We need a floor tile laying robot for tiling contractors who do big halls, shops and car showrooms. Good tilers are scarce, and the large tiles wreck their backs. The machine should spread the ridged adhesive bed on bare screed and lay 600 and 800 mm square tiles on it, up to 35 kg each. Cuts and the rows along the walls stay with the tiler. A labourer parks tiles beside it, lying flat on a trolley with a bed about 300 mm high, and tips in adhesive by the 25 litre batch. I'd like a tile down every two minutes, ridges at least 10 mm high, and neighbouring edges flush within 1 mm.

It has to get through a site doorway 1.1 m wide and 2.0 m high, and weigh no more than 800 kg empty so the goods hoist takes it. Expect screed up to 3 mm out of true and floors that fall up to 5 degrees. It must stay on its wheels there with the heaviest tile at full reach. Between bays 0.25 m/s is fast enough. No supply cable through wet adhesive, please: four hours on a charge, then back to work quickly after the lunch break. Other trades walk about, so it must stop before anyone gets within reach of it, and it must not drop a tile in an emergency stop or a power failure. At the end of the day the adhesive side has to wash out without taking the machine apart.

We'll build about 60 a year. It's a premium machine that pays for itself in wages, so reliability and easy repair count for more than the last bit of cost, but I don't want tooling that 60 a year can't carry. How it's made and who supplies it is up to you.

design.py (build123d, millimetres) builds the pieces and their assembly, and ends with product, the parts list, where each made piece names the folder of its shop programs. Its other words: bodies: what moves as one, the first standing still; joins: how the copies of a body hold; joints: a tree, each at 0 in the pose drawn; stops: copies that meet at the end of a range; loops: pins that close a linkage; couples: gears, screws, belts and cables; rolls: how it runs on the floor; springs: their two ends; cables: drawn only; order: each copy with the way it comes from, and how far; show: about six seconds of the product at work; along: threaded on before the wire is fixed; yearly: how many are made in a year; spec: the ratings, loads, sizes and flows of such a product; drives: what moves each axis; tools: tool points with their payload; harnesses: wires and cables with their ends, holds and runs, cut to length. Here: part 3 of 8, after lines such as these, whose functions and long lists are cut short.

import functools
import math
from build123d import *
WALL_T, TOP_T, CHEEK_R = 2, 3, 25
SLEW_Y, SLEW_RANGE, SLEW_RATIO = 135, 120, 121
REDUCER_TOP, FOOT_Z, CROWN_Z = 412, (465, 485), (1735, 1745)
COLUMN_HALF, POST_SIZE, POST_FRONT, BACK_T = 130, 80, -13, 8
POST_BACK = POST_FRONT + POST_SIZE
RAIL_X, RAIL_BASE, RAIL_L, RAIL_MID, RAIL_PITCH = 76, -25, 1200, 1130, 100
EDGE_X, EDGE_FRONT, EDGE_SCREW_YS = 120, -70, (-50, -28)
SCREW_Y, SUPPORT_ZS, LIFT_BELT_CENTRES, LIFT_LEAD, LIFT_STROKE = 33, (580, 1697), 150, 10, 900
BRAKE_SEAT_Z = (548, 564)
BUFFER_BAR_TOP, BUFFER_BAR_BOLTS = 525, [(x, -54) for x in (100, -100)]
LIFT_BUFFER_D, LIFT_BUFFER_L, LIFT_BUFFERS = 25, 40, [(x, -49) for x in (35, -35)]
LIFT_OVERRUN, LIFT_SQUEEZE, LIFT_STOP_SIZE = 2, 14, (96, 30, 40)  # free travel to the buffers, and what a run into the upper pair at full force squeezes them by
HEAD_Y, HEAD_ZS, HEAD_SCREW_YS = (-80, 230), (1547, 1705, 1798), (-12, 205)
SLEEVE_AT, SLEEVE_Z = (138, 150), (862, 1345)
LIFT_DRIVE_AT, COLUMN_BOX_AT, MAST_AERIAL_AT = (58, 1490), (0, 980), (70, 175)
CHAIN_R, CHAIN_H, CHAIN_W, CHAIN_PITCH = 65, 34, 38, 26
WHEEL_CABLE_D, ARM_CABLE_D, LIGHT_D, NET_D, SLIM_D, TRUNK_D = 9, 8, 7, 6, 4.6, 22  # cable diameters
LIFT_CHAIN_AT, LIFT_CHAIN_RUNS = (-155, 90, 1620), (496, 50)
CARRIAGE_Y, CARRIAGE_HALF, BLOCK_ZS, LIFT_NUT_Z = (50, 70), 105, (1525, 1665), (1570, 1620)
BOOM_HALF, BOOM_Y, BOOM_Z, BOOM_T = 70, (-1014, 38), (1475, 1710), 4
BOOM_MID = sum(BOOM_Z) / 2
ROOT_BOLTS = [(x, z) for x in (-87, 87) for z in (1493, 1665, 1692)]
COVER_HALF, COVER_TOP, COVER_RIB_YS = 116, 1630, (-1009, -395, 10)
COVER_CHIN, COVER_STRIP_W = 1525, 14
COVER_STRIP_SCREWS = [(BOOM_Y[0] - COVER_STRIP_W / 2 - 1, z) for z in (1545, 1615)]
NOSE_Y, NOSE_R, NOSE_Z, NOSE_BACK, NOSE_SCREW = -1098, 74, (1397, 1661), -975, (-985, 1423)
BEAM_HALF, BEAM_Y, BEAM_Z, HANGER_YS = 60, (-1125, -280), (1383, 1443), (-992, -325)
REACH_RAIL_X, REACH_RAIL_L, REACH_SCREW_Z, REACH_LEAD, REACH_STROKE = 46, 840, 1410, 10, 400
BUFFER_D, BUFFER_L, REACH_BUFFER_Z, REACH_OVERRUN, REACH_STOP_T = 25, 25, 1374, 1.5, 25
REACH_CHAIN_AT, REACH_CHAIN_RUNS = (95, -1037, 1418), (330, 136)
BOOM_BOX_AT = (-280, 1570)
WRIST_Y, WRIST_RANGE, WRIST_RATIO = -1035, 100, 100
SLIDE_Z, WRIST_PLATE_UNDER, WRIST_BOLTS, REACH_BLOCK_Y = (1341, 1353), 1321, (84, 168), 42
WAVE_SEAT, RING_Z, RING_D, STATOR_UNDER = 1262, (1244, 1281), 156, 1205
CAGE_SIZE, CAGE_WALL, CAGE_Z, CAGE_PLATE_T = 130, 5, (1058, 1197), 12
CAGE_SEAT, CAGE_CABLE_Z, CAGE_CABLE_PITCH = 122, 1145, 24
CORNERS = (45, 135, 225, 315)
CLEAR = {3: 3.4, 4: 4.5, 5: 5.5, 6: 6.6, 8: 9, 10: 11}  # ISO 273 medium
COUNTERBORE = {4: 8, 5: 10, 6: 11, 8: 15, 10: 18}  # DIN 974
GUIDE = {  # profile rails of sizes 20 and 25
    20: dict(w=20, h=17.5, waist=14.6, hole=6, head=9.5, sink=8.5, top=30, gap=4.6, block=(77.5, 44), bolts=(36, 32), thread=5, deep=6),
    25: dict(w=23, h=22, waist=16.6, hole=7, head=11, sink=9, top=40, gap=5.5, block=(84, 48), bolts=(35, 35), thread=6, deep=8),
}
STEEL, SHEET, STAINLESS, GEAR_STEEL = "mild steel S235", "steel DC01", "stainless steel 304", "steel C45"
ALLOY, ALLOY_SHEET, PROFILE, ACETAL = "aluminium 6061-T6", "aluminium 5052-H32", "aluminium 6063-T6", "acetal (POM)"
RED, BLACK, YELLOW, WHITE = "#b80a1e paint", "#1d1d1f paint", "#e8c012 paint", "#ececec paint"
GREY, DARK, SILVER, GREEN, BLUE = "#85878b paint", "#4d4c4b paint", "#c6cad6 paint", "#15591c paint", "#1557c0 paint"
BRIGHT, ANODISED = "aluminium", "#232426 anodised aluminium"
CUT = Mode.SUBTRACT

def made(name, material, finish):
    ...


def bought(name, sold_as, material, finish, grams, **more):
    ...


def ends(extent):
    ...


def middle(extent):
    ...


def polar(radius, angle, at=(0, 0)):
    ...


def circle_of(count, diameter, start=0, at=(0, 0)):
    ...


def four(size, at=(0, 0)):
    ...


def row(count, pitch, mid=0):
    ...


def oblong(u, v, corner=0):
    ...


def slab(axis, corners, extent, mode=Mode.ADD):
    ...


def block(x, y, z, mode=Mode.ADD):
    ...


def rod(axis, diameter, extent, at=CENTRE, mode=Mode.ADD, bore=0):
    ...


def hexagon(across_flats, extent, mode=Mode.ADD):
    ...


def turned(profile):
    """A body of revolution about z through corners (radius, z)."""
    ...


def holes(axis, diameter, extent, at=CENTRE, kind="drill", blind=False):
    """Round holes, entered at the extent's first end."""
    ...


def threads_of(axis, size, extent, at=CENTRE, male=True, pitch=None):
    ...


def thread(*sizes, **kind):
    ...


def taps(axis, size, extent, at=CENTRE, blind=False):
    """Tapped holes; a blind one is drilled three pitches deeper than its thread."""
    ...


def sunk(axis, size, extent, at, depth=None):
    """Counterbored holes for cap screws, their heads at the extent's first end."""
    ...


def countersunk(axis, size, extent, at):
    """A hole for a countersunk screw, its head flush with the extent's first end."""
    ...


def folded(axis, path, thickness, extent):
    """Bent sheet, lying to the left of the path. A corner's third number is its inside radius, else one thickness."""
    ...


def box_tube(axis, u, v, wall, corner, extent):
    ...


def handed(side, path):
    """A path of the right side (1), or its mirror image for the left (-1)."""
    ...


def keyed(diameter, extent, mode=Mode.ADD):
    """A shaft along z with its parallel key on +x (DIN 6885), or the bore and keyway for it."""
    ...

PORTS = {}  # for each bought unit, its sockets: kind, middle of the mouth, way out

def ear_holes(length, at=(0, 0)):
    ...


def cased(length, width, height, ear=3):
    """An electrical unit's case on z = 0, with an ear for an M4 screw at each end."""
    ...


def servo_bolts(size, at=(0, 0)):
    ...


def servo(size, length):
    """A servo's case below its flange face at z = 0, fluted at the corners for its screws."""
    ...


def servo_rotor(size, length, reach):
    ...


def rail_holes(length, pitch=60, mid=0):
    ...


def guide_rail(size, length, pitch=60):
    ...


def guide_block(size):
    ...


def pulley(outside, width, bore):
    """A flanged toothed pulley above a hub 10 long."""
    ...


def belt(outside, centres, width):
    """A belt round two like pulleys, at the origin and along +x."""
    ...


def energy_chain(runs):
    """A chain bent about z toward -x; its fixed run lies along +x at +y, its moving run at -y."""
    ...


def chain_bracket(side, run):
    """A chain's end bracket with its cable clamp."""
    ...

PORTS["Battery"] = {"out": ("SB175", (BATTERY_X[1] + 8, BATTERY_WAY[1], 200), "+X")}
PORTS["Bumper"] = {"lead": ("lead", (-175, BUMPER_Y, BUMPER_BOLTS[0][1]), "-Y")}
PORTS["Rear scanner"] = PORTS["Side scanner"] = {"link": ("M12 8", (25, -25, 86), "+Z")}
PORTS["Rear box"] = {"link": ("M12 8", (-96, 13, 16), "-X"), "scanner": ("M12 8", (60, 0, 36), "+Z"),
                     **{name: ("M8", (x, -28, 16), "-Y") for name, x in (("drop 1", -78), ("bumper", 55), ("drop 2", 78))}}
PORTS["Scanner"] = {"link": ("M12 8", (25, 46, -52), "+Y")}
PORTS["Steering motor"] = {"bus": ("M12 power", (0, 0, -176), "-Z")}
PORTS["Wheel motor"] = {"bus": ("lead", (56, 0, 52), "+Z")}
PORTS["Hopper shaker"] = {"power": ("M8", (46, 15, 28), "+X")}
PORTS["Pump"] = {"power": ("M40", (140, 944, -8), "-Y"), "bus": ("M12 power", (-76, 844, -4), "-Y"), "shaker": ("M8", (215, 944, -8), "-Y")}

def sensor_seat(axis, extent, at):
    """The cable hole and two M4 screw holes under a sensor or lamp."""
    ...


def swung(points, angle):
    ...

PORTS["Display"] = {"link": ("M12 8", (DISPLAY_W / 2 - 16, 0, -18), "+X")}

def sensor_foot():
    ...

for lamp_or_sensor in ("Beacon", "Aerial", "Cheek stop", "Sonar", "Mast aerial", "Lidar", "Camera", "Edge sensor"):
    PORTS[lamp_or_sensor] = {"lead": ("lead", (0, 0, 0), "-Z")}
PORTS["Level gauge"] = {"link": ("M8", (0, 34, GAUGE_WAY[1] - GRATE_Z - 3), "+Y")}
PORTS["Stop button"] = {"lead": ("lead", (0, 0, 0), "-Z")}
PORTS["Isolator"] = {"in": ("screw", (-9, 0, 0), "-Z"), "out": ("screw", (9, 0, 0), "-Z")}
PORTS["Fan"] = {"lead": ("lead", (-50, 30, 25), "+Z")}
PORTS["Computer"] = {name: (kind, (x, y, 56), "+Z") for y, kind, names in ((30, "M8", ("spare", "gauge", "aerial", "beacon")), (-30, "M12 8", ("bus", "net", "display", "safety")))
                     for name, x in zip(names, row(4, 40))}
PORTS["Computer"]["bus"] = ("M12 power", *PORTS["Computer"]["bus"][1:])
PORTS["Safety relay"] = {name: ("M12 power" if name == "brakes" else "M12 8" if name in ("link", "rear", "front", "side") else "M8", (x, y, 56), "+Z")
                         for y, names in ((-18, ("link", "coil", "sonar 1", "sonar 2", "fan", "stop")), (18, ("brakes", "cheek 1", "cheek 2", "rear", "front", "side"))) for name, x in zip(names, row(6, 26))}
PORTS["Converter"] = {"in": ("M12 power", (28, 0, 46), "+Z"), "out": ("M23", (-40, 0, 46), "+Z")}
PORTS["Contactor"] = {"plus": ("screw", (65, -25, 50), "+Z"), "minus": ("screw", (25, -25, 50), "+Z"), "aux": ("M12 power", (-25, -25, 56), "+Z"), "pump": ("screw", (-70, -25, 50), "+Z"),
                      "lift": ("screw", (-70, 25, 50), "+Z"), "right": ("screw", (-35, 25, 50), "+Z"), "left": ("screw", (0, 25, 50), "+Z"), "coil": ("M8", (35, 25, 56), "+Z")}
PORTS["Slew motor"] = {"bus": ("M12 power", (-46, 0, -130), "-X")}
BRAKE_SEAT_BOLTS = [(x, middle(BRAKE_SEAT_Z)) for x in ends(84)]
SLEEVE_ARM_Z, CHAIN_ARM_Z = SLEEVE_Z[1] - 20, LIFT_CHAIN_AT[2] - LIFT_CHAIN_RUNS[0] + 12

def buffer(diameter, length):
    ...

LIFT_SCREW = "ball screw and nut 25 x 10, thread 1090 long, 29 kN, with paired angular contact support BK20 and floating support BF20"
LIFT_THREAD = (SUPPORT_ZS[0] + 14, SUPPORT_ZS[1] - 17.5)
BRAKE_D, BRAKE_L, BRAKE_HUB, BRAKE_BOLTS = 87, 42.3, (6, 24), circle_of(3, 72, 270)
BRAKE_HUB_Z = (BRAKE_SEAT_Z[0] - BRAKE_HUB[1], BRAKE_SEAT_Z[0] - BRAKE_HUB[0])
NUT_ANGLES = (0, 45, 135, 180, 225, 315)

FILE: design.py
@bought("Lift screw", LIFT_SCREW, "bearing steel", "bright steel", 4400)
def make_lift_screw():
    with BuildPart() as part:
        rod("Z", 25, LIFT_THREAD)
        rod("Z", 20, (SUPPORT_ZS[0] - 13, CROWN_Z[0]))
        keyed(15, (CROWN_Z[0], CROWN_Z[0] + 40))
        rod("Z", 20, (BRAKE_HUB_Z[1], SUPPORT_ZS[0]))
        keyed(14, BRAKE_HUB_Z)
        taps("Z", 5, (BRAKE_HUB_Z[0], BRAKE_HUB_Z[0] + 12))
        thread("Z", 25, LIFT_THREAD, pitch=LIFT_LEAD)
        thread("Z", 20, (SUPPORT_ZS[1] + 15, CROWN_Z[0]), pitch=1)
    return part.part


def lock_nut(size, across, length):
    slab("Z", oblong(across, across, -across / 5), (0, length))
    rod("Z", size, (0, length), mode=CUT)
    thread("Z", size, (0, length), male=False, pitch=1)


@bought("Lift lock nut", "precision lock nut M20 x 1", "steel", "blackened steel", 45)
def make_lift_lock_nut():
    with BuildPart() as part:
        lock_nut(20, 30, 11)
    return part.part


def ball_nut(screw, body, length, flange, flange_t, flats, bolts, bolt, lead):
    """A flanged ball nut: its body rises from the flange's seat at z = 0."""
    rod("Z", flange, (-flange_t, 0))
    block(flange, flats, (-flange_t, 0), Mode.INTERSECT)
    rod("Z", body, (0, length - flange_t))
    rod("Z", screw, (-flange_t, length), mode=CUT)
    holes("Z", CLEAR[bolt], (-flange_t, 0), [polar(bolts / 2, a) for a in NUT_ANGLES])
    thread("Z", screw, (-flange_t, length - flange_t), male=False, pitch=lead)


@bought("Lift nut", LIFT_SCREW, "bearing steel", "grey steel", 572)
def make_lift_nut():
    with BuildPart() as part:
        ball_nut(25, 40, 85, 62, 12, 48, 51, 6, LIFT_LEAD)
    return part.part


def screw_support(length, bearings):
    block(88, (POST_BACK - SCREW_Y, -13), length)
    block(52, (0, -26), length)
    rod("Z", 22, length, mode=CUT)
    rod("Z", 47, 14 * bearings, mode=CUT)
    holes("Y", CLEAR[8], (-13, POST_BACK - SCREW_Y), [(x, z) for x in ends(70) for z in row(bearings, 19)])


@bought("Fixed support", LIFT_SCREW, "steel", "blackened steel", 1090)
def make_fixed_support():
    with BuildPart() as part:
        screw_support(35, 2)
    return part.part


@bought("Floating support", LIFT_SCREW, "steel", "grey steel", 650)
def make_floating_support():
    with BuildPart() as part:
        screw_support(26, 1)
    return part.part


@bought("Support bearing", LIFT_SCREW, "bearing steel", "ground steel", 106)
def make_support_bearing():
    with BuildPart() as part:
        turned(oblong((10.02, 23.5), 14, -1))  # 6204
    return part.part


@bought("Thrust bearing pair", LIFT_SCREW, "bearing steel", "ground steel", 212)
def make_thrust_bearing_pair():
    with BuildPart() as part:
        for z in ((-14, 0), (0, 14)):
            turned(oblong((10.02, 23.5), z, -1))  # 7204 back to back
    return part.part


# A second brake sits on the screw itself, so the boom stays up if the belt breaks: boom and tile turn it with 2.1 N m.
# It hangs on the lift drive's second brake output. An encoder reads the screw's end, and the drive lets both brakes close when screw and motor differ by 1 mm of lift.
SCREW_BRAKE = "spring brake 24 V 20 W, 4 N m, bore 14 with keyway, with flange and encoder seat"
PORTS["Screw brake"] = {"lead": ("lead", (0, BRAKE_D / 2, -25), "+Y")}
PORTS["Screw encoder"] = {"lead": ("lead", (0, BRAKE_D / 2, -3), "+Y")}
ENCODER_T, ENCODER_BOLTS = 6, circle_of(2, 36)


@bought("Screw brake", SCREW_BRAKE, "steel", "blackened steel", 1083)
def make_screw_brake():
    with BuildPart() as part:
        r = BRAKE_D / 2  # flange, armature and coil, hanging from z = 0
        turned([(12.5, 0), (12.5, -5.9), (31.5, -5.9), (31.5, -12.1), (12.5, -12.1), (12.5, -BRAKE_L), (r, -BRAKE_L, -1), (r, 0)])
        holes("Z", 4.3, (-BRAKE_L, 0), BRAKE_BOLTS)
        taps("Z", 3, (-BRAKE_L, 6 - BRAKE_L), ENCODER_BOLTS)
    return part.part


@bought("Screw brake disc", SCREW_BRAKE, "steel", "grey steel", 80)
def make_screw_brake_disc():
    with BuildPart() as part:
        hub = [-z for z in BRAKE_HUB]
        rod("Z", 62, (-12, hub[0]))
        rod("Z", 24, hub)
        keyed(14, hub, CUT)
    return part.part


@bought("Hub washer", "shaft end washer 5.5 x 20 x 2", "steel", "zinc steel", 4)
def make_hub_washer():
    with BuildPart() as part:
        rod("Z", 20, (-2, 0), bore=CLEAR[5])
    return part.part


@bought("Magnet screw", "encoder magnet in a hexagon screw M5 x 12, stainless", "stainless steel", "stainless steel", 5)
def make_magnet_screw():
    with BuildPart() as part:
        hexagon(10, (-5, 0))
        rod("Z", 5, (0, 12))
        thread("Z", 5, (0, 12))
    return part.part


@bought("Screw encoder", "bearingless magnetic shaft-end encoder 46, 12 bit, RS-485, IP67", "aluminium", BLACK, 35)
def make_screw_encoder():
    with BuildPart() as part:
        turned([(0, -ENCODER_T), (23, -ENCODER_T, -0.5), (23, 0), (12.45, 0), (12.45, 10, -0.5), (0, 10)])  # its nose stands in the brake's bore, 1.3 from the magnet
        block(10, (20, BRAKE_D / 2), (-ENCODER_T, 0))
        holes("Z", CLEAR[3], (-ENCODER_T, 0), ENCODER_BOLTS)
    return part.part

@made("Brake seat", ALLOY, BRIGHT)
def make_brake_seat():
    with BuildPart() as part:
        back = POST_BACK - SCREW_Y
        slab("Z", oblong(96, (-45, back), 2), BRAKE_SEAT_Z)
        holes("Z", 22, BRAKE_SEAT_Z)
        taps("Z", 4, BRAKE_SEAT_Z, BRAKE_BOLTS)
        taps("Y", 6, (back, back - 14), BRAKE_SEAT_BOLTS, blind=True)
        holes("Y", 5, (-45, -39), BRAKE_SEAT_BOLTS, blind=True)
    return part.part


LIFT_SERVO = "servo 48 V 1000 W, 3.2 N m, with spring brake and absolute encoder, flange 80"
PORTS["Lift motor"] = {"power": ("M23", (-20, 0, -171), "-Z")}


@bought("Lift motor", LIFT_SERVO, "aluminium", BLACK, 3100)
def make_lift_motor():
    with BuildPart() as part:
        servo(80, 165)
    return part.part


@bought("Lift rotor", LIFT_SERVO, "steel", "bright steel", 1000)
def make_lift_rotor():
    with BuildPart() as part:
        servo_rotor(80, 165, 40)
    return part.part


@bought("Screw pulley", "timing pulley HTD 5M, 30 teeth, 15 mm belt, bore 15, keyway", "aluminium 6061", BRIGHT, 90)
def make_screw_pulley():
    with BuildPart() as part:
        pulley(46.6, 15, 15)
    return part.part


@bought("Motor pulley", "timing pulley HTD 5M, 30 teeth, 15 mm belt, bore 19, keyway", "aluminium 6061", BRIGHT, 86)
def make_motor_pulley():
    with BuildPart() as part:
        pulley(46.6, 15, 19)
    return part.part


@bought("Lift belt", "timing belt round-tooth 5 mm, 15 wide, endless, 450 long, 90 teeth", "rubber", "black rubber", 23, flexible=True)
def make_lift_belt():
    with BuildPart() as part:
        belt(46.6, LIFT_BELT_CENTRES, 15)
    return part.part


def head_side(side):
    x, (front, back), (under, shoulder, top) = COLUMN_HALF + WALL_T, HEAD_Y, HEAD_ZS
    wall = (side * x, side * COLUMN_HALF)
    folded("Z", handed(side, [(x - 24, front), (x, front), (x, back)]), WALL_T, (under, top - WALL_T))
    block((0, side * x), (front, POST_BACK + BACK_T), (under, shoulder), CUT)
    slab("X", [(back, top - 7), (back, top), (back - 7, top)], wall, CUT)  # clears the hood's bend
    for z in row(3, 12, top - 26):
        slab("X", oblong((-8, 140), row(2, 8, z), 1), wall, CUT)
    holes("X", CLEAR[4], wall, [(y, middle(CROWN_Z)) for y in HEAD_SCREW_YS])


@made("Right head side", SHEET, RED)
def make_right_head_side():
    with BuildPart() as part:
        head_side(1)
    return part.part


@made("Left head side", SHEET, RED)
def make_left_head_side():
    with BuildPart() as part:
        head_side(-1)
    return part.part


@made("Head hood", SHEET, RED)
def make_head_hood():
    with BuildPart() as part:
        (front, back), (under, _, top) = HEAD_Y, HEAD_ZS
        folded("X", [(back + WALL_T, under), (back + WALL_T, top), (front, top)], WALL_T, 2 * (COLUMN_HALF + WALL_T))
        sensor_seat("Z", (top, top - WALL_T), MAST_AERIAL_AT)
    return part.part


@bought("Mast aerial", "Wi-Fi puck with radio, PoE 48 V 3 W", "ASA", GREY, 90)
def make_mast_aerial():
    with BuildPart() as part:
        turned([(0, 0), (36, 0), (36, 4), (24, 7), (22, 18, 4), (0, 19)])
        sensor_foot()
    return part.part


@made("Ribbed cover", ACETAL, "black plastic")
def make_ribbed_cover():
    with BuildPart() as part:
        front, back = HEAD_Y[0] + 2, EDGE_FRONT + 8
        block(212, (front, back), (BOOM_Z[1] + LIFT_OVERRUN + LIFT_SQUEEZE + 2, HEAD_ZS[2] - 6))
        for z in (1740, 1758, 1776):
            block(212, (front, front + 8), row(2, 9, z), CUT)
        holes("Y", CLEAR[4], (front + 8, back), [(x, middle(CROWN_Z)) for x in ends(160)])
    return part.part


PORTS["Lift drive"] = {"in": ("M12 power", (54, -22, 30), "+X"), "power": ("M40", (50, 14, 80), "+X"), "motor": ("M23", (-6, -48, 94), "-Y"),
                       "brake": ("M8", (-36, -48, 14), "-Y"), "encoder": ("M8", (-18, -48, 14), "-Y")}
PORTS["Column box"] = {"trunk": ("M23", (-5, 56, 25), "+Y"), "net in": ("M12 8", (-35, 56, 25), "+Y"), "lift": ("M12 power", (45, 56, 25), "+Y"),
                       "aerial": ("M12 8", (20, 56, 52), "+Y"), "boom": ("M23", (71, -18, 25), "+X"), "net out": ("M12 8", (71, 15, 25), "+X")}


@bought("Lift drive", "servo drive 48 V 30 A, 60 A peak, with two brake outputs, second encoder input, safe torque off and CAN, IP65", "aluminium", WHITE, 1100)
def make_lift_drive():
    with BuildPart() as part:
        cased(96, 84, 112)
        rod("X", 3.5, (-48, -46.5), four((66, 92), (0, 58)), CUT)  # lid screws
    return part.part


@bought("Column box", "junction box for 48 V, 24 V and CAN with a PoE switch that steps up from 24 V, IP65", "PC", "grey plastic", 600)
def make_column_box():
    with BuildPart() as part:
        cased(130, 100, 66)
    return part.part


@made("Sleeve arm", STEEL, BLACK)
def make_sleeve_arm():
    with BuildPart() as part:
        y = (POST_BACK + BACK_T + 6, POST_BACK + BACK_T)
        slab("Y", oblong((48, SLEEVE_AT[0] + 12), row(2, 40, SLEEVE_ARM_Z), 4), y)
        holes("Y", CLEAR[6], y, [(x, SLEEVE_ARM_Z) for x in (60, 85)] + [(SLEEVE_AT[0], z) for z in row(2, 20, SLEEVE_ARM_Z)])
    return part.part


DRESS_PACK = "robot dress pack 70: corrugated conduit with holder and stepped end fitting"


@bought("Sleeve", DRESS_PACK, "PA12", "#202123 plastic", 260)
def make_sleeve():
    with BuildPart() as part:
        low, high = SLEEVE_Z[0] + 110, SLEEVE_Z[1]
        ribs = [corner for z in range(low + 36, high - 50, 9) for corner in ((40, z), (39, z + 1.5), (40, z + 3))]
        turned([(36, low), (40, low), *ribs, (40, high), (36, high)])
    return part.part


@bought("Sleeve holder", DRESS_PACK, "PA6", "black plastic", 220)
def make_sleeve_holder():
    with BuildPart() as part:
        grooves = [corner for z in (-11, 6) for corner in ((48, z), (44, z), (44, z + 9), (48, z + 9))]
        turned([(40, -20), (48, -20), *grooves, (48, 24), (TRUNK_D / 2, 24), (TRUNK_D / 2, 20), (40, 20)])
        for angle in CORNERS:  # webs between its three bands
            slab("Z", swung(oblong((42, 47.5), 5), angle), (-20, 20))
        foot = POST_BACK + BACK_T + 6 - SLEEVE_AT[1]
        block(22, (foot, -42), 40)
        block((42, 56), 16, (-18, 0))
        taps("Y", 6, (foot, foot + 14), [(0, z) for z in ends(20)])
    return part.part


@bought("Sleeve fitting", DRESS_PACK, "aluminium", "chrome", 650)
def make_sleeve_fitting():
    with BuildPart() as part:
        turned([(TRUNK_D / 2, 0), (22, 0), (29, 8, 3), (29, 14, 2), (23, 18), (23, 24), (31, 30, 3), (31, 36, 2), (26, 41), (35, 50, 3), (35, 60), (44, 72, 4), (46, 98), (53, 101), (53, 140, -2), (40, 140), (40, 110), (30, 110), (13, 40), (TRUNK_D / 2, 12)])
        for axis in "XY":
            for side in (1, -1):  # clamp screws of its collar
                rod(axis, 5, (side * 51, side * 54), [(0, 108)], CUT)
    return part.part


LIFT_CHAIN = "energy chain 25 x 30 inside, radius 65, with end brackets"


@bought("Lift chain", LIFT_CHAIN, "PA6-GF30", "black plastic", 420)
def make_lift_chain():
    with BuildPart() as part:
        energy_chain(LIFT_CHAIN_RUNS)
    return part.part


@bought("Lift chain end", LIFT_CHAIN, "PA6-GF30", "black plastic", 45)
def make_lift_chain_end():
    with BuildPart() as part:
        chain_bracket(-1, LIFT_CHAIN_RUNS[1])
    return part.part


@made("Lift chain arm", STEEL, BLACK)
def make_lift_chain_arm():
    with BuildPart() as part:
        back, floor, x = POST_BACK + BACK_T, LIFT_CHAIN_AT[1] + CHAIN_R - CHAIN_H / 2, LIFT_CHAIN_AT[0]
        folded("Z", [(x - 22, floor - 3), (-126, floor - 3), (-126, back), (-72, back)], 3, row(2, 44, CHAIN_ARM_Z))
        holes("Y", CLEAR[6], (back + 3, back), [(u, CHAIN_ARM_Z) for u in (-110, -85)])
        holes("Y", CLEAR[4], (floor - 3, floor), [(u, CHAIN_ARM_Z) for u in row(2, 24, x)])
    return part.part


# ---------------------------------------------------------------- Carriage and boom

LIFT_BLOCK_BOLTS = [h for x in ends(2 * RAIL_X) for z in BLOCK_ZS for h in four(GUIDE[25]["bolts"], (x, z))]
NUT_ARM_BOLTS = four((44, 26), (0, middle(LIFT_NUT_Z)))
LIFT_NUT_BOLTS = [polar(25.5, a, (0, SLEW_Y + SCREW_Y)) for a in NUT_ANGLES]
TOW_Z = LIFT_CHAIN_AT[2] - LIFT_CHAIN_RUNS[1] + 12
TOW_BOLTS = [(58, z) for z in (TOW_Z - 18, TOW_Z - 2)]
LIFT_STOP_REACH = LIFT_BUFFER_L + LIFT_OVERRUN + LIFT_STOP_SIZE[2] / 2
LIFT_STOP_ZS = (BUFFER_BAR_TOP + LIFT_STROKE + LIFT_STOP_REACH, CROWN_Z[0] - LIFT_STOP_REACH)


def lift_stop_bolts(*levels):
    return [(x, z) for z in levels for x in row(3, 32)]


@made("Lift stop", ALLOY, ANODISED)
def make_lift_stop():
    with BuildPart() as part:
        width, depth, height = LIFT_STOP_SIZE
        block(width, (0, depth), height)  # between the guide blocks, it meets a pair of buffers
        taps("Y", 8, (0, 21), lift_stop_bolts(0), blind=True)
    return part.part


@made("Carriage", ALLOY, BLACK)
def make_carriage():
    with BuildPart() as part:
        slab("Y", oblong(2 * CARRIAGE_HALF, BOOM_Z, 2), CARRIAGE_Y)
        sunk("Y", 6, CARRIAGE_Y, LIFT_BLOCK_BOLTS)
        sunk("Y", 8, CARRIAGE_Y, NUT_ARM_BOLTS + lift_stop_bolts(*LIFT_STOP_ZS))
        taps("Y", 10, CARRIAGE_Y, ROOT_BOLTS)
        taps("X", 5, (-CARRIAGE_HALF, 14 - CARRIAGE_HALF), TOW_BOLTS, blind=True)
        holes("X", 4, (CARRIAGE_HALF, CARRIAGE_HALF - 5), [(middle(CARRIAGE_Y), z) for z in row(5, 35, 1630)], blind=True)
    return part.part


@made("Nut arm", ALLOY, BRIGHT)
def make_nut_arm():
    with BuildPart() as part:
        under, top = LIFT_NUT_Z
        slab("Z", oblong(68, (CARRIAGE_Y[1], SLEW_Y + SCREW_Y + 28), 2), LIFT_NUT_Z)
        holes("Z", 40.5, LIFT_NUT_Z, [(0, SLEW_Y + SCREW_Y)])
        taps("Z", 6, (under, under + 15), LIFT_NUT_BOLTS, blind=True)
        taps("Y", 8, (CARRIAGE_Y[1], CARRIAGE_Y[1] + 20), NUT_ARM_BOLTS, blind=True)
    return part.part


@made("Lift chain tow", ALLOY, DARK)
def make_lift_chain_tow():
    with BuildPart() as part:
        floor, x = SLEW_Y + LIFT_CHAIN_AT[1] - CHAIN_R - CHAIN_H / 2, LIFT_CHAIN_AT[0]
        slab("Z", [(-CARRIAGE_HALF, 52), (-CARRIAGE_HALF, 64), (x + 21, 64, 4), (x + 21, floor), (x - 19, floor), (x - 19, floor - 6), (x + 5, floor - 6, 6), (x + 5, 52)], (TOW_Z - 26, TOW_Z + 8))
        holes("X", CLEAR[5], (x + 5, -CARRIAGE_HALF), TOW_BOLTS)
        holes("Y", CLEAR[4], (floor - 6, floor), [(x - 12, TOW_Z)])
    return part.part


TAB_ZS = (1456, 1434)


@made("Cable tab", ALLOY_SHEET, BLACK)
def make_cable_tab():
    with BuildPart() as part:
        x = (LIFT_CHAIN_AT[0] + 2, LIFT_CHAIN_AT[0] + 5)
        slab("X", oblong((46, 70), (TAB_ZS[1] - 12, TOW_Z + 8), 4), x)
        holes("X", CLEAR[5], x, TOW_BOLTS)
    return part.part


@made("Boom root", ALLOY, RED)
def make_boom_root():
    with BuildPart() as part:
        y = (BOOM_Y[1], CARRIAGE_Y[0])
        slab("Y", oblong(2 * CARRIAGE_HALF - 4, BOOM_Z, 2), y)
        holes("Y", CLEAR[10], y, ROOT_BOLTS)
        for side in (1, -1):
            holes("X", 4, (side * (CARRIAGE_HALF - 2), side * (CARRIAGE_HALF - 8)), [(middle(y), z) for z in row(5, 37, 1607)], blind=True)
    return part.part


BOOM_WINDOW_Y = -500


@made("Boom half", ALLOY_SHEET, RED)
def make_boom_half():
    with BuildPart() as part:
        half = (BOOM_Z[1] - BOOM_Z[0]) / 2
        folded("Y", [(0, -half), (BOOM_HALF, -half, 5), (BOOM_HALF, half, 5), (0, half)], BOOM_T, BOOM_Y)
        slab("X", oblong(row(2, 180, BOOM_WINDOW_Y), 56, 28), (BOOM_HALF, BOOM_HALF - BOOM_T), CUT)  # cable window
        taps("X", 4, (BOOM_HALF, BOOM_HALF - BOOM_T), ear_holes(120, (BOOM_BOX_AT[0], BOOM_MID - BOOM_BOX_AT[1])))
    return part.part


@bought("Window trim", "edge protector profile for 4 mm sheet, 425 long", "rubber", "black rubber", 14)
def make_window_trim():
    with BuildPart() as part:
        for more, x in ((0, (-BOOM_T, 0)), (4, (0, 2)), (4, (-BOOM_T - 2, -BOOM_T))):
            slab("X", oblong(180 + more, 56 + more, 28 + more / 2), x)
        slab("X", oblong(176, 52, 26), (-BOOM_T - 2, 2), CUT)
    return part.part


@made("Boom end", ALLOY_SHEET, RED)
def make_boom_end():
    with BuildPart() as part:
        slab("Y", oblong(2 * BOOM_HALF, BOOM_Z[1] - BOOM_Z[0], 9), (-BOOM_T, 0))
        holes("Y", 40, (-BOOM_T, 0))
    return part.part


@made("Nose", ALLOY_SHEET, RED)
def make_nose():
    with BuildPart() as part:
        tip, inside = NOSE_Y - NOSE_R, NOSE_R - BOOM_T - 5
        folded("Z", [(-NOSE_R, NOSE_BACK), (-NOSE_R, tip, inside), (NOSE_R, tip, inside), (NOSE_R, NOSE_BACK)], BOOM_T, NOSE_Z)
        block(2 * NOSE_R, (BOOM_Y[0], NOSE_BACK), (1520, NOSE_Z[1]), CUT)
        for side in (1, -1):
            countersunk("X", 4, (side * NOSE_R, side * (NOSE_R - BOOM_T)), NOSE_SCREW)  # the reach chain's bend rolls past, 2 away
            taps("X", 4, (side * NOSE_R, side * (NOSE_R - BOOM_T)), COVER_STRIP_SCREWS)
    return part.part


@bought("Nose spacer", "spacer 4.3 x 10 x 10", "aluminium", BRIGHT, 2)
def make_nose_spacer():
    with BuildPart() as part:
        rod("Z", 10, (0, NOSE_R - BOOM_T - BEAM_HALF), bore=4.3)
    return part.part


@made("Nose lid", ALLOY_SHEET, RED)
def make_nose_lid():
    with BuildPart() as part:
        tip, back = NOSE_Y - NOSE_R, BOOM_Y[0] - BOOM_T
        slab("Z", [(-NOSE_R, back), (-NOSE_R, tip, NOSE_R - 5), (NOSE_R, tip, NOSE_R - 5), (NOSE_R, back)], (0, BOOM_T))
        sensor_seat("Z", (BOOM_T, 0), (0, NOSE_Y))
    return part.part


@bought("Lidar", "3D lidar, PoE 48 V 8 W, in a white dome", "PC", "white plastic", 620)
def make_lidar():
    with BuildPart() as part:
        turned([(0, 0), (52, 0), (52, 3), (46, 4), (46, 60, 12), (20, 68), (19, 76, 2), (9, 78), (8, 85, 2), (0, 85)])
        rod("Z", 3.5, (2, 5), circle_of(6, 99))  # screw heads of its base
        sensor_foot()
    return part.part


@made("Cover rib", ALLOY, RED)
def make_cover_rib():
    with BuildPart() as part:
        slab("Y", oblong(COVER_HALF - WALL_T - BOOM_HALF, (-103, 0), 2.5), 10)
        taps("Z", 5, (0, -10), blind=True)
    return part.part


@made("Cover lug", ALLOY, RED)
def make_cover_lug():
    with BuildPart() as part:
        slab("Y", oblong(COVER_HALF - WALL_T - BOOM_HALF, (-12, 0), 2.5), 10)  # plugs pass under it
        taps("Z", 5, (0, -12))
    return part.part


RIB_X = (BOOM_HALF + COVER_HALF - WALL_T) / 2


def boom_cover(side):
    folded("Y", handed(side, [(COVER_HALF, 1472), (COVER_HALF, COVER_TOP), (BOOM_HALF + 0.5, COVER_TOP)]), WALL_T, (BOOM_Y[0], 25))
    slab("X", [(BOOM_Y[0], COVER_CHIN), (-830, COVER_CHIN), (-705, 1472), (BOOM_Y[0], 1472)], (0, side * COVER_HALF), CUT)
    holes("Z", CLEAR[5], (COVER_TOP, COVER_TOP - WALL_T), [(side * RIB_X, y) for y in COVER_RIB_YS])


@made("Right boom cover", ALLOY_SHEET, RED)
def make_right_boom_cover():
    with BuildPart() as part:
        boom_cover(1)
    return part.part


@made("Left boom cover", ALLOY_SHEET, RED)
def make_left_boom_cover():
    with BuildPart() as part:
        boom_cover(-1)
    return part.part


@made("Cover strip", ALLOY_SHEET, RED)
def make_cover_strip():
    with BuildPart() as part:
        slab("X", oblong(row(2, COVER_STRIP_W, COVER_STRIP_SCREWS[0][0]), (COVER_CHIN, COVER_TOP + 5), 3), (0, WALL_T))  # on the nose's side, just ahead of a boom cover
        holes("X", CLEAR[4], (WALL_T, 0), COVER_STRIP_SCREWS)
    return part.part


PORTS["Boom box"] = {"in": ("M23", (-66, -24, 20), "-X"), "net in": ("M12 8", (-66, 13, 20), "-X"), "reach": ("M12 power", (-30, -48, 12), "-Y"),
                     "wrist": ("M17", (66, 14, 20), "+X"), "net out": ("M12 8", (66, -13, 20), "+X"), "lidar": ("M12 8", (66, 33, 20), "+X")}


@bought("Boom box", "junction box for 48 V, 24 V and CAN with a PoE switch that steps up from 24 V, reach outlet fused 10 A and gripper outlet 7.5 A, IP65", "PC", "grey plastic", 380)
def make_boom_box():
    with BuildPart() as part:
        cased(120, 84, 38)
    return part.part


@made("Beam hanger", ALLOY, RED)
def make_beam_hanger():
    with BuildPart() as part:
        block(100, 30, (BEAM_Z[1], BOOM_Z[0]))
        taps("Z", 8, (BEAM_Z[1], BOOM_Z[0]), [(x, 0) for x in ends(32)])
    return part.part


BEAM_END_BOLTS = [(x, z) for x in ends(2 * REACH_RAIL_X) for z in (1406, 1432)]
REACH_RAIL_MID = BEAM_Y[0] + REACH_RAIL_L / 2
REACH_RAIL_BOLTS = [(x, y) for x in ends(2 * REACH_RAIL_X) for y in rail_holes(REACH_RAIL_L, mid=REACH_RAIL_MID)]
HANGER_BOLTS = [(x, y) for x in ends(32) for y in HANGER_YS]
BEAM_WEB = BEAM_Z[1] - 11
REACH_STOP_YS = row(2, REACH_STROKE + 40 + 2 * (BUFFER_L + REACH_OVERRUN) + REACH_STOP_T, WRIST_Y + REACH_STROKE / 2)
REACH_STOP_BOLTS = [(x, y) for x in ends(44) for y in REACH_STOP_YS]


@made("Reach beam", ALLOY, ANODISED)
def make_reach_beam():
    with BuildPart() as part:
        block(2 * BEAM_HALF, BEAM_Y, BEAM_Z)
        block((REACH_RAIL_X + GUIDE[20]["w"] / 2, BEAM_HALF), BEAM_Y, (BEAM_Z[0] - 3, BEAM_Z[0]))  # the first rail's shoulder
        block(68, BEAM_Y, (BEAM_Z[0], BEAM_WEB), CUT)
        for side in (1, -1):
            block((side * (BEAM_HALF - 2), side * BEAM_HALF), BEAM_Y, (BEAM_Z[1] - 6, BEAM_Z[1]), CUT)
        holes("Z", CLEAR[8], (BEAM_WEB, BEAM_Z[1]), HANGER_BOLTS)
        holes("Z", COUNTERBORE[8], (BEAM_WEB, BEAM_WEB + 7), HANGER_BOLTS, "counterbore", True)
        taps("Z", 5, (BEAM_Z[0], BEAM_Z[0] + 12), REACH_RAIL_BOLTS, blind=True)
        holes("Z", CLEAR[8], (BEAM_Z[1], BEAM_WEB), REACH_STOP_BOLTS)
        for side in (1, -1):
            taps("X", 4, (side * BEAM_HALF, side * (BEAM_HALF - 13)), [NOSE_SCREW], blind=True)
        for end, inward in zip(BEAM_Y, (15, -15)):
            taps("Y", 6, (end, end + inward), BEAM_END_BOLTS, blind=True)
    return part.part


@made("Reach stop", ALLOY, ANODISED)
def make_reach_stop():
    with BuildPart() as part:
        right = [(21, REACH_BUFFER_Z - 11, 2), (21, BEAM_Z[0], 4), (33, BEAM_Z[0], 2), (33, BEAM_WEB)]  # it halts the slide at full force with the carriages on their rails, and a tilted mast camera passes under it
        slab("Y", right + handed(-1, right), REACH_STOP_T)
        slab("Y", oblong(20, (REACH_SCREW_Z - 10, BEAM_WEB + 20), 10), REACH_STOP_T, CUT)
        taps("Z", 8, (BEAM_WEB, BEAM_WEB - 21), [(x, 0) for x in ends(44)], blind=True)
    return part.part


@bought("Reach buffer", "polyurethane buffer 25 x 25, 90 Shore A, 610 N/mm, with M6 stud", "rubber", "black rubber", 20)
def make_reach_buffer():
    with BuildPart() as part:
        buffer(BUFFER_D, BUFFER_L)
    return part.part


REACH_GUIDE = "profile rail 20, 840 long, with two wiped carriages, 17.8 kN"


@bought("Reach rail", REACH_GUIDE, "bearing steel", "ground steel", 1860)
def make_reach_rail():
    with BuildPart() as part:
        guide_rail(20, REACH_RAIL_L)
    return part.part


@bought("Reach block", REACH_GUIDE, "bearing steel", "#33302e paint", 300)
def make_reach_block():
    with BuildPart() as part:
        guide_block(20)
    return part.part


REACH_SCREW = "ball screw and nut 16 x 10, thread 840 long, 10.8 kN, with flanged support FK12 and floating bearing 6000"
MOTOR_PLATE_Y, REACH_MOTOR_Y = (BEAM_Y[1], BEAM_Y[1] + 14), -190
REACH_AXIS = [(0, REACH_SCREW_Z)]
COUPLING_SCREWS, SCREW_FLAT = (16, 46), 4.5  # the set screws from the motor's face, and the ball screw's flat from its axis


@bought("Reach screw", REACH_SCREW, "bearing steel", "bright steel", 1300)
def make_reach_screw():
    with BuildPart() as part:
        rod("Y", 16, (BEAM_Y[0] + 1, BEAM_Y[1] - 0.05))
        rod("Y", 10, (BEAM_Y[0] - 10, BEAM_Y[1] + 52))
        rod("Y", 12, (BEAM_Y[1] - 1, BEAM_Y[1] + 36))
        block(10, (BEAM_Y[1] + 38, BEAM_Y[1] + 52), (-5, -SCREW_FLAT), CUT)
        thread("Y", 16, (BEAM_Y[0] + 1, BEAM_Y[1] - 0.05), pitch=REACH_LEAD)
        thread("Y", 12, (BEAM_Y[1] + 22, BEAM_Y[1] + 36), pitch=1)
    return part.part


@bought("Reach lock nut", "precision lock nut M12 x 1", "steel", "blackened steel", 14)
def make_reach_lock_nut():
    with BuildPart() as part:
        lock_nut(12, 19, 8)
    return part.part


@bought("Reach nut", REACH_SCREW, "bearing steel", "grey steel", 210)
def make_reach_nut():
    with BuildPart() as part:
        ball_nut(16, 28, 57, 48, 10, 40, 38, 5, REACH_LEAD)
    return part.part


@bought("Reach fixed support", REACH_SCREW, "steel", "blackened steel", 250)
def make_reach_fixed_support():
    with BuildPart() as part:
        rod("Y", 35.96, (0, 14))
        slab("Y", oblong(44, 44, -4), (14, 24))
        rod("Y", 12.06, (0, 24), mode=CUT)
        holes("Y", CLEAR[4], (24, 14), circle_of(4, 44, 45))
    return part.part


@bought("Reach floating support", REACH_SCREW, "steel", "bright steel", 30)
def make_reach_floating_support():
    with BuildPart() as part:
        rod("Y", 26, (-8, 0), bore=10.06)
    return part.part


@made("Beam end plate", ALLOY, BRIGHT)
def make_beam_end_plate():
    with BuildPart() as part:
        y = (BEAM_Y[0] - 12, BEAM_Y[0])
        slab("Y", oblong(108, (BEAM_Z[0] + 8, BEAM_Z[1]), 2), y)
        holes("Y", 26, (y[1], y[1] - 8), REACH_AXIS, "bore", True)
        holes("Y", 18, y[::-1], REACH_AXIS)
        sunk("Y", 6, y, BEAM_END_BOLTS)
    return part.part


MOTOR_COVER_HALF, MOTOR_COVER_Z = 92, (1376, 1447)


@made("Reach motor plate", ALLOY, SILVER)
def make_reach_motor_plate():
    with BuildPart() as part:
        y = MOTOR_PLATE_Y[::-1]
        half = MOTOR_COVER_HALF - WALL_T
        slab("Y", oblong(2 * half, (MOTOR_COVER_Z[0] + WALL_T, MOTOR_COVER_Z[1]), 2.5), y)
        holes("Y", 36, y, REACH_AXIS, "bore")
        sunk("Y", 6, y, BEAM_END_BOLTS)
        taps("Y", 4, y, circle_of(4, 44, 45, REACH_AXIS[0]))
        taps("Y", 5, y, servo_bolts(60, REACH_AXIS[0]))
        for side in (1, -1):
            taps("X", 5, (side * half, side * (half - 10)), [(middle(y), z) for z in (1395, 1432)], blind=True)
    return part.part


@made("Coupling housing", ALLOY, BRIGHT)
def make_coupling_housing():
    with BuildPart() as part:
        y = (REACH_MOTOR_Y, MOTOR_PLATE_Y[1])
        slab("Y", oblong(62, 62, 2), y)
        holes("Y", 50, (y[0], y[1] + 24), kind="bore")
        rod("Y", 58, (y[1] + 24, y[1]), mode=CUT)
        holes("Y", CLEAR[5], y, servo_bolts(60))
        holes("Z", 8, (-31, -24), [(0, REACH_MOTOR_Y - along) for along in COUPLING_SCREWS])  # a key reaches both set screws from below
    return part.part


@bought("Reach coupling", "bellows coupling 30 x 45, bores 10 and 14, 5 N m", "aluminium", BRIGHT, 60)
def make_reach_coupling():
    with BuildPart() as part:
        rod("Z", 30, (8, 53))
        keyed(14, (8, 31), CUT)
        rod("Z", 10, (31, 53), mode=CUT)
        for z, bore in zip(COUPLING_SCREWS, (14, 10)):
            rod("Y", 5, (-15, 0), [(0, z)], CUT)
            thread("Y", 5, (-15, -bore / 2), [(0, z)], male=False)
    return part.part


REACH_SERVO = "servo 48 V 400 W, 1.27 N m, with spring brake, drive, absolute encoder and CAN, flange 60"
PORTS["Reach motor"] = {"bus": ("M12 power", (-44, 0, -94), "+Z")}


@bought("Reach motor", REACH_SERVO, "aluminium", BLACK, 1700)
def make_reach_motor():
    with BuildPart() as part:
        block((-54, -29), 22, (-122, -100))
        servo(60, 155)
    return part.part


@bought("Reach rotor", REACH_SERVO, "steel", "bright steel", 380)
def make_reach_rotor():
    with BuildPart() as part:
        servo_rotor(60, 155, 30)
    return part.part


@made("Reach motor cover", ALLOY_SHEET, SILVER)
def make_reach_motor_cover():
    with BuildPart() as part:
        half, (under, top) = MOTOR_COVER_HALF, MOTOR_COVER_Z
        folded("Y", [(-half, top), (-half, under), (half, under), (half, top)], WALL_T, (MOTOR_PLATE_Y[0], -54))
        for side in (1, -1):
            wall = (side * half, side * (half - WALL_T))
            holes("X", CLEAR[5], wall, [(middle(MOTOR_PLATE_Y), z) for z in (1395, 1432)])
            holes("X", 4, wall, [(y, z) for y in row(7, 11, -205) for z in (1397, 1426)] + [(-61, 1386), (-61, 1440), (-98, 1416)])
            slab("X", oblong((-250, -245), (1395, 1428), 2), wall, CUT)
            slab("X", oblong(row(2, 3, -205), (1402, 1421), 1), wall, CUT)
    return part.part


REACH_CHAIN = "energy chain 25 x 30 inside, radius 65, with end brackets, white"


@bought("Reach chain", REACH_CHAIN, "PA6", "white plastic", 340)
def make_reach_chain():
    with BuildPart() as part:
        energy_chain(REACH_CHAIN_RUNS)
    return part.part


@bought("Reach chain end", REACH_CHAIN, "PA6", "white plastic", 40)
def make_reach_chain_end():
    with BuildPart() as part:
        chain_bracket(-1, REACH_CHAIN_RUNS[1])
    return part.part


CHAIN_SEAT_Y, CHAIN_TOW_Y = (REACH_CHAIN_AT[1] + run - 12 for run in REACH_CHAIN_RUNS)
CHAIN_SEAT_Z, CHAIN_TOW_Z = (REACH_CHAIN_AT[2] + side * CHAIN_R - CHAIN_H / 2 for side in (1, -1))


@made("Chain seat", ALLOY, RED)
def make_chain_seat():
    with BuildPart() as part:
        x = REACH_CHAIN_AT[0]
        slab("Y", [(30, BOOM_Z[0]), (30, CHAIN_SEAT_Z - 6), (x + 18, CHAIN_SEAT_Z - 6), (x + 18, CHAIN_SEAT_Z), (60, CHAIN_SEAT_Z), (60, BOOM_Z[0])], 12)
        holes("Z", CLEAR[4], (CHAIN_SEAT_Z - 6, CHAIN_SEAT_Z), [(u, 0) for u in row(2, 24, x)])
    return part.part


# The reach slide, about the wrist axis

REACH_BLOCK_BOLTS = [h for at in four((2 * REACH_RAIL_X, 2 * REACH_BLOCK_Y)) for h in four(GUIDE[20]["bolts"][::-1], at)]
NUT_BLOCK_BOLTS, SLIDE_TOW_BOLTS = four((28, 20)), [(x, 92) for x in (52, 64)]
REACH_NUT_BOLTS = [polar(19, a, REACH_AXIS[0]) for a in NUT_ANGLES]


@made("Slide plate", ALLOY, DARK)
def make_slide_plate():
    with BuildPart() as part:
        slab("Z", oblong(144, 200, 3), SLIDE_Z)
        sunk("Z", 5, SLIDE_Z, REACH_BLOCK_BOLTS, 5.5)
        sunk("Z", 6, SLIDE_Z, NUT_BLOCK_BOLTS)
        taps("Z", 8, SLIDE_Z, four(WRIST_BOLTS))
        taps("Y", 5, (100, 88), [(x, middle(SLIDE_Z)) for x, _ in SLIDE_TOW_BOLTS], blind=True)
    return part.part


@made("Reach nut block", ALLOY, BRIGHT)
def make_reach_nut_block():
    with BuildPart() as part:
        right = [(22, SLIDE_Z[1]), (22, BEAM_Z[0], 10), (27, BEAM_Z[0] + 8), (27, REACH_SCREW_Z + 20, 2)]
        slab("Y", right + handed(-1, right), 40)
        holes("Y", 28.5, (20, -20), REACH_AXIS)
        taps("Y", 5, (20, 8), REACH_NUT_BOLTS, blind=True)
        for side in (1, -1):
            taps("Y", 6, (side * 20, side * 8), [(0, REACH_BUFFER_Z)], blind=True)
        taps("Z", 6, (SLIDE_Z[1], SLIDE_Z[1] + 14), NUT_BLOCK_BOLTS, blind=True)
    return part.part


@made("Reach chain tow", ALLOY_SHEET, BRIGHT)
def make_reach_chain_tow():
    with BuildPart() as part:
        x, y = REACH_CHAIN_AT[0], CHAIN_TOW_Y - WRIST_Y
        folded("X", [(100, SLIDE_Z[1] + 2), (100, CHAIN_TOW_Z - 3), (y + 22, CHAIN_TOW_Z - 3)], 3, (44, x + 20))
        block((73, x + 20), (100, 108), (CHAIN_TOW_Z - 3, SLIDE_Z[1] + 2), CUT)
        holes("Y", CLEAR[5], (103, 100), [(u, middle(SLIDE_Z)) for u, _ in SLIDE_TOW_BOLTS])
        holes("Z", CLEAR[4], (CHAIN_TOW_Z - 3, CHAIN_TOW_Z), [(u, y) for u in row(2, 24, x)])
    return part.part


# ---------------------------------------------------------------- Wrist

WAVE_TOP, WAVE_INPUT = WAVE_SEAT + 21, WAVE_SEAT - 33.5
NECK_BOLTS = circle_of(12, 57, 90)[1:]  # the cables pass over the twelfth
LUG_BOLTS, LEVEL_ANGLES = [(67, y) for y in ends(32)], (0, 270)

SHAFT_UNDER, NECK_FLOOR, WRIST_BRAKE_Z = WAVE_INPUT - 46, WAVE_TOP + 10, (CAGE_Z[1] - 20, CAGE_Z[1] + 2)
SLIP_RING_BOLTS, WRIST_BRAKE_BOLTS, SLIP_RING_UNDER = circle_of(3, 32, 270), circle_of(3, 74), WRIST_BRAKE_Z[0] - 5


@made("Wrist plate", ALLOY, GREY)
def make_wrist_plate():
    with BuildPart() as part:
        z = (SLIDE_Z[0], WRIST_PLATE_UNDER)
        slab("Z", oblong(144, 196, -18), z)
        holes("Z", 40, z)
        block(19, (0, 98), (z[0], z[1] + 3), CUT)  # cable way
        slab("Z", oblong(19, (0, 36), 4), z, CUT)
        sunk("Z", 4, z, NECK_BOLTS, 8)
        sunk("Z", 8, z[::-1], four(WRIST_BOLTS), 11)
        holes("Y", 4, (-98, -93), [(x, middle(z)) for x in ends(50)], blind=True)
        for side in (1, -1):
            holes("X", 4, (side * 72, side * 67), [(y, middle(z)) for y in row(3, 65)], blind=True)
    return part.part


@made("Wrist neck", ALLOY, BRIGHT)
def make_wrist_neck():
    with BuildPart() as part:
        turned([(12.55, WAVE_TOP + 2), (19, WAVE_TOP + 2), (19, WAVE_TOP), (37, WAVE_TOP, -0.5), (37, WRIST_PLATE_UNDER, -0.5), (20, WRIST_PLATE_UNDER, -4), (20, NECK_FLOOR), (12.55, NECK_FLOOR, -0.5)])
        taps("Z", 3, (WAVE_TOP + 2, NECK_FLOOR), SLIP_RING_BOLTS)
        holes("Z", CLEAR[4], (WRIST_PLATE_UNDER, WAVE_TOP), NECK_BOLTS)
    return part.part


SLIP_RING = "capsule slip ring 25 with flange: 7 rings of 10 A and gigabit Ethernet, leads made to length"
PORTS["Slip ring"] = {"bus": ("lead", (-4, -3, NECK_FLOOR - 18), "+Z"), "net": ("lead", (4, -3, NECK_FLOOR - 18), "+Z")}
PORTS["Slip ring rotor"] = {"bus": ("lead", (0, -4, SLIP_RING_UNDER), "-Z"), "net": ("lead", (-3, 5, SLIP_RING_UNDER), "-Z")}


@bought("Slip ring", SLIP_RING, "aluminium", BLACK, 110)
def make_slip_ring():
    with BuildPart() as part:
        under, top = SHAFT_UNDER - 2, NECK_FLOOR + 3  # no cable twists in the wrist
        turned([(10.05, under), (12.5, under), (12.5, NECK_FLOOR), (19, NECK_FLOOR), (19, top), (10.5, top, -1), (10.5, NECK_FLOOR - 18), (0, NECK_FLOOR - 18), (0, under + 85), (11.05, under + 85), (11.05, under + 5), (10.05, under + 5)])
        holes("Z", CLEAR[3], (top, NECK_FLOOR), SLIP_RING_BOLTS)
    return part.part


@bought("Slip ring rotor", SLIP_RING, "PBT", "black plastic", 60)
def make_slip_ring_rotor():
    with BuildPart() as part:
        rod("Z", 20, (SLIP_RING_UNDER, SHAFT_UNDER + 82.9))
        rod("Z", 22, (SHAFT_UNDER + 3.1, SHAFT_UNDER + 82.9))
        for side in (1, -1):
            block((side * 8.5, side * 10), 20, (SLIP_RING_UNDER, SHAFT_UNDER - 3), CUT)
    return part.part


@made("Slip ring driver", STAINLESS, "stainless steel")
def make_slip_ring_driver():
    with BuildPart() as part:
        slab("Z", [(*at, 6) for at in circle_of(3, 98)], (-2, 0))  # turns the rotor by its flats, and lets it float
        slab("Z", oblong(17.3, 21, 2), (-2, 0), CUT)
        holes("Z", CLEAR[4], (-2, 0), WRIST_BRAKE_BOLTS)
    return part.part


WAVE = "strain wave reducer, hollow unit 25, 100 to 1, 67 N m, bore 29"
WAVE_OD = 115  # flange diameter
WAVE_FT = 9  # flange thickness
WAVE_PCD = 102  # flange bolt circle
WAVE_N = 12  # flange screws
WAVE_HOLE = 4.5  # flange screw holes
WAVE_BODY = 90  # body diameter below and above the flange, h7 below
WAVE_DEPTH = 27.5  # body below the seat
WAVE_OUTZ = 21  # output face above the seat
WAVE_L = 55.5  # length of the hollow shaft, which is the length over all
WAVE_BORE = 29  # free bore for cables
WAVE_SHAFT = 35  # shaft diameter at the output
WAVE_OUTD = 76  # output face diameter
WAVE_OPCD = 57  # output bolt circle
WAVE_ON = 12  # output threads
WAVE_OM = 4  # output thread
WAVE_IND = 42  # input end diameter, h7
WAVE_IPCD = 35.5  # input bolt circle
WAVE_IM = 3  # input threads, six, for a pulley or rotor


@bought("Wave housing", WAVE, "alloy steel", "grey steel", 1428)
def make_wave_housing():
    up = (Align.CENTER, Align.CENTER, Align.MIN)
    with BuildPart() as case:
        with Locations((0, 0, -WAVE_DEPTH)):
            Cylinder(WAVE_BODY / 2, WAVE_DEPTH + WAVE_OUTZ - 1, align=up)
        chamfer(case.edges().filter_by(GeomType.CIRCLE), 0.8)
        Cylinder(WAVE_OD / 2, WAVE_FT, align=up)
        with Locations((0, 0, WAVE_FT)):
            with PolarLocations(WAVE_PCD / 2, WAVE_N):
                Hole(WAVE_HOLE / 2, WAVE_FT)
        with BuildSketch(Plane.XY.offset(0.2 * WAVE_DEPTH - WAVE_DEPTH)):  # joint of the input cover
            Circle(WAVE_BODY / 2 + 1)
            Circle(WAVE_BODY / 2 - 0.4, mode=Mode.SUBTRACT)
        extrude(amount=0.5, mode=Mode.SUBTRACT)
        with Locations((0, 0, -WAVE_DEPTH)):
            with PolarLocations(0.43 * WAVE_BODY, 6, start_angle=30):  # sunk screws of the cover
                Cylinder(0.035 * WAVE_BODY, 4, mode=Mode.SUBTRACT)
        with Locations((0, 0, 2)):  # the output turns in here, on its rollers
            Cylinder(WAVE_OUTD / 2 + 0.45, WAVE_OUTZ, align=up, mode=Mode.SUBTRACT)
        Hole(WAVE_SHAFT / 2 + 0.45)
    return case.part


@bought("Wave output", WAVE, "bearing steel", "bright steel", 420, threads=threads_of("Z", WAVE_OM, (21, 15), circle_of(WAVE_ON, WAVE_OPCD), male=False))
def make_wave_output():
    with BuildPart() as disc:
        with Locations((0, 0, 2.3)):
            Cylinder(WAVE_OUTD / 2, WAVE_OUTZ - 2.3, align=(Align.CENTER, Align.CENTER, Align.MIN))
        chamfer(disc.edges().filter_by(GeomType.CIRCLE), 0.5)
        with Locations((0, 0, WAVE_OUTZ)):
            with PolarLocations(WAVE_OPCD / 2, WAVE_ON):
                Hole(WAVE_OM / 2, 1.5 * WAVE_OM)
            Cylinder(WAVE_SHAFT / 2 + 2.5, 2, mode=Mode.SUBTRACT)  # seat of the shaft's seal
        Hole(WAVE_SHAFT / 2 + 0.45)
    return disc.part


@bought("Wave generator", WAVE, "alloy steel", "bright steel", 200, threads=threads_of("Z", WAVE_IM, (-33.5, -29), circle_of(6, WAVE_IPCD), male=False))
def make_wave_input_shaft():
    low, up = WAVE_OUTZ + 1 - WAVE_L, (Align.CENTER, Align.CENTER, Align.MIN)
    with BuildPart() as shaft:
        with Locations((0, 0, low)):
            Cylinder(WAVE_SHAFT / 2, WAVE_L, align=up)
            Cylinder(WAVE_IND / 2, -WAVE_DEPTH - 0.4 - low, align=up)
        with Locations((0, 0, low)):
            with PolarLocations(WAVE_IPCD / 2, 6):
                Cylinder(WAVE_IM / 2, 9, mode=Mode.SUBTRACT)
        Hole(WAVE_BORE / 2)
        chamfer(shaft.faces().sort_by(Axis.Z)[-1].edges(), 0.5)
    return shaft.part


@made("Wrist housing", ALLOY, WHITE)
def make_wrist_housing():
    with BuildPart() as part:
        under, top = RING_Z
        turned([(45, under + 3), (54, under + 3), (54, under, -0.5), (RING_D / 2, under, -1), (RING_D / 2, top, -1), (59, top, -0.5), (59, WAVE_SEAT), (45, WAVE_SEAT, -0.5)])
        taps("Z", 4, (WAVE_SEAT, WAVE_SEAT - 9), circle_of(12, 102), blind=True)
        taps("Z", 8, (top, top - 15), [h for a in LEVEL_ANGLES for h in swung(LUG_BOLTS, a)], blind=True)
        taps("Z", 5, (under, under + 10), circle_of(18, 136), blind=True)
    return part.part


@made("Stator housing", ALLOY, WHITE)
def make_stator_housing():
    with BuildPart() as part:
        top = RING_Z[0]
        turned([(48, STATOR_UNDER), (62, STATOR_UNDER, -0.5), (62, top - 4), (74, top - 4), (74, top), (53.98, top), (53.98, top + 2.5, -0.5), (50, top + 2.5, -0.5), (50, STATOR_UNDER + 2),
                (48, STATOR_UNDER + 2)])  # its spigot centres the stator on the reducer
        holes("Z", CLEAR[5], (top, top - 4), circle_of(18, 136))
        taps("Z", 5, (STATOR_UNDER, STATOR_UNDER + 12), circle_of(4, 112, 45), blind=True)
    return part.part


@made("Clamp ring", ALLOY, GREEN)
def make_clamp_ring():
    with BuildPart() as part:
        rod("Z", 148, (0, 4), bore=125)
        holes("Z", CLEAR[5], (4, 0), circle_of(18, 136))
    return part.part


WRIST_MOTOR = "frameless servo motor 100 x 22, 48 V 200 W, 0.64 N m"
PORTS["Wrist stator"] = {"lead": ("lead", (-47, 0, 0), "-Z")}


@bought("Wrist stator", WRIST_MOTOR, "electrical steel", "copper", 480)
def make_wrist_stator():
    with BuildPart() as part:
        rod("Z", 99.94, (0, 22), bore=63)
    return part.part


@bought("Wrist rotor", WRIST_MOTOR, "steel", "grey steel", 140)
def make_wrist_rotor():
    with BuildPart() as part:
        rod("Z", 62, (0, 18), bore=46.06)
    return part.part


@made("Rotor shaft", ALLOY, BRIGHT)
def make_rotor_shaft():
    with BuildPart() as part:
        turned([(14.5, SHAFT_UNDER), (23, SHAFT_UNDER, -0.5), (23, WAVE_INPUT - 2), (26, WAVE_INPUT - 2), (26, WAVE_INPUT + 3), (21.02, WAVE_INPUT + 3, -0.5), (21.02, WAVE_INPUT), (14.5, WAVE_INPUT)])
        holes("Z", CLEAR[3], (SHAFT_UNDER, WAVE_INPUT), circle_of(6, 35.5))
    return part.part


@made("Brake plate", ALLOY, GREEN)
def make_brake_plate():
    with BuildPart() as part:
        top, under, seat = STATOR_UNDER, CAGE_Z[1], WRIST_BRAKE_Z[1]
        turned([(25, seat), (42.02, seat), (42.02, under), (65, under), (65, top + 3), (62.02, top + 3, -0.5), (62.02, top), (25, top)])  # a collar on the stator housing, a recess for the brake
        holes("Z", CLEAR[5], (top, under), circle_of(4, 112, 45))
        holes("Z", 8, (top, under), [(-47.5, 0)])
        taps("Z", 4, (top, seat), WRIST_BRAKE_BOLTS)
    return part.part


BRAKE = "hollow spring brake 24 V 1.5 N m with battery-free multiturn absolute ring encoder, bore 46"
PORTS["Wrist brake"] = {"lead": ("lead", (-35, 12, -22), "-Z")}


@bought("Wrist brake", BRAKE, "steel", "blackened steel", 420)
def make_wrist_brake():
    with BuildPart() as part:
        turned([(27.2, -22), (42, -22), (42, 0), (27.2, 0), (27.2, -3.8), (33.2, -3.8), (33.2, -7.2), (27.2, -7.2)])
        holes("Z", CLEAR[4], (-22, 0), WRIST_BRAKE_BOLTS)
    return part.part


@bought("Brake disc", BRAKE, "steel", "grey steel", 90)
def make_brake_disc():
    with BuildPart() as part:
        turned([(23.03, -21), (27, -21), (27, -7), (33, -7), (33, -4), (23.03, -4)])  # with the encoder's ring
    return part.part


CAGE_PLATE_ZS = (CAGE_Z[0] + CAGE_PLATE_T / 2, CAGE_Z[1] - CAGE_PLATE_T / 2)
CAGE_COVER_BOLTS = four((88, 80), (0, middle(CAGE_Z)))


@made("Cage", ALLOY, "#55534f paint")
def make_cage():
    with BuildPart() as part:
        box_tube("Z", CAGE_SIZE, CAGE_SIZE, CAGE_WALL, 5, CAGE_Z)
        for z in CAGE_PLATE_ZS:  # milled seats: lid and floor don't depend on the raw tube's bore
            slab("Z", oblong(CAGE_SEAT, CAGE_SEAT, 3), row(2, CAGE_PLATE_T, z), CUT)
        for axis in "XY":
            slab(axis, oblong(76, (CAGE_Z[0] + 20, CAGE_Z[1] - 20), 7), CAGE_SIZE, CUT)
            for side in (1, -1):
                wall = (side * CAGE_SIZE / 2, side * (CAGE_SIZE / 2 - CAGE_WALL))
                holes(axis, CLEAR[5], wall, [(u, z) for u in ends(50) for z in CAGE_PLATE_ZS])
                taps(axis, 3, wall, CAGE_COVER_BOLTS)
    return part.part


def cage_cover(*cables):
    """Shuts one of the cage's windows against dust and splashes."""
    y = (CAGE_SIZE / 2 + WALL_T, CAGE_SIZE / 2)
    slab("Y", oblong(98, (CAGE_Z[0] + 14, CAGE_Z[1] - 14), 5), y)
    holes("Y", CLEAR[3], y, CAGE_COVER_BOLTS)
    if cables:
        holes("Y", 14, y, [(x, CAGE_CABLE_Z) for x in cables])


@made("Cage cover", ALLOY_SHEET, BLACK)
def make_cage_cover():
    with BuildPart() as part:
        cage_cover()
    return part.part


@made("Side cable cover", ALLOY_SHEET, BLACK)
def make_side_cable_cover():
    with BuildPart() as part:
        cage_cover(CAGE_CABLE_PITCH)
    return part.part


@made("Rear cable cover", ALLOY_SHEET, BLACK)
def make_rear_cable_cover():
    with BuildPart() as part:
        cage_cover(*row(3, CAGE_CABLE_PITCH))
    return part.part


def cage_plate():
    half = CAGE_SEAT / 2 - 0.1
    slab("Z", oblong(2 * half, 2 * half, -3), CAGE_PLATE_T)
    for axis in "XY":
        for side in (1, -1):
            taps(axis, 5, (side * half, side * (half - 10)), [(u, 0) for u in ends(50)], blind=True)


@made("Cage lid", ALLOY, ANODISED)
def make_cage_lid():
    with BuildPart() as part:
        cage_plate()
        holes("Z", 88, CAGE_PLATE_T)
        slab("Z", oblong((-53, -30), 14, 7), CAGE_PLATE_T, CUT)
        holes("Z", CLEAR[5], CAGE_PLATE_T, circle_of(4, 112, 45))
    return part.part


CELL_BOLTS, SKIRT_BOLTS = circle_of(4, 44, 45), circle_of(4, 104)
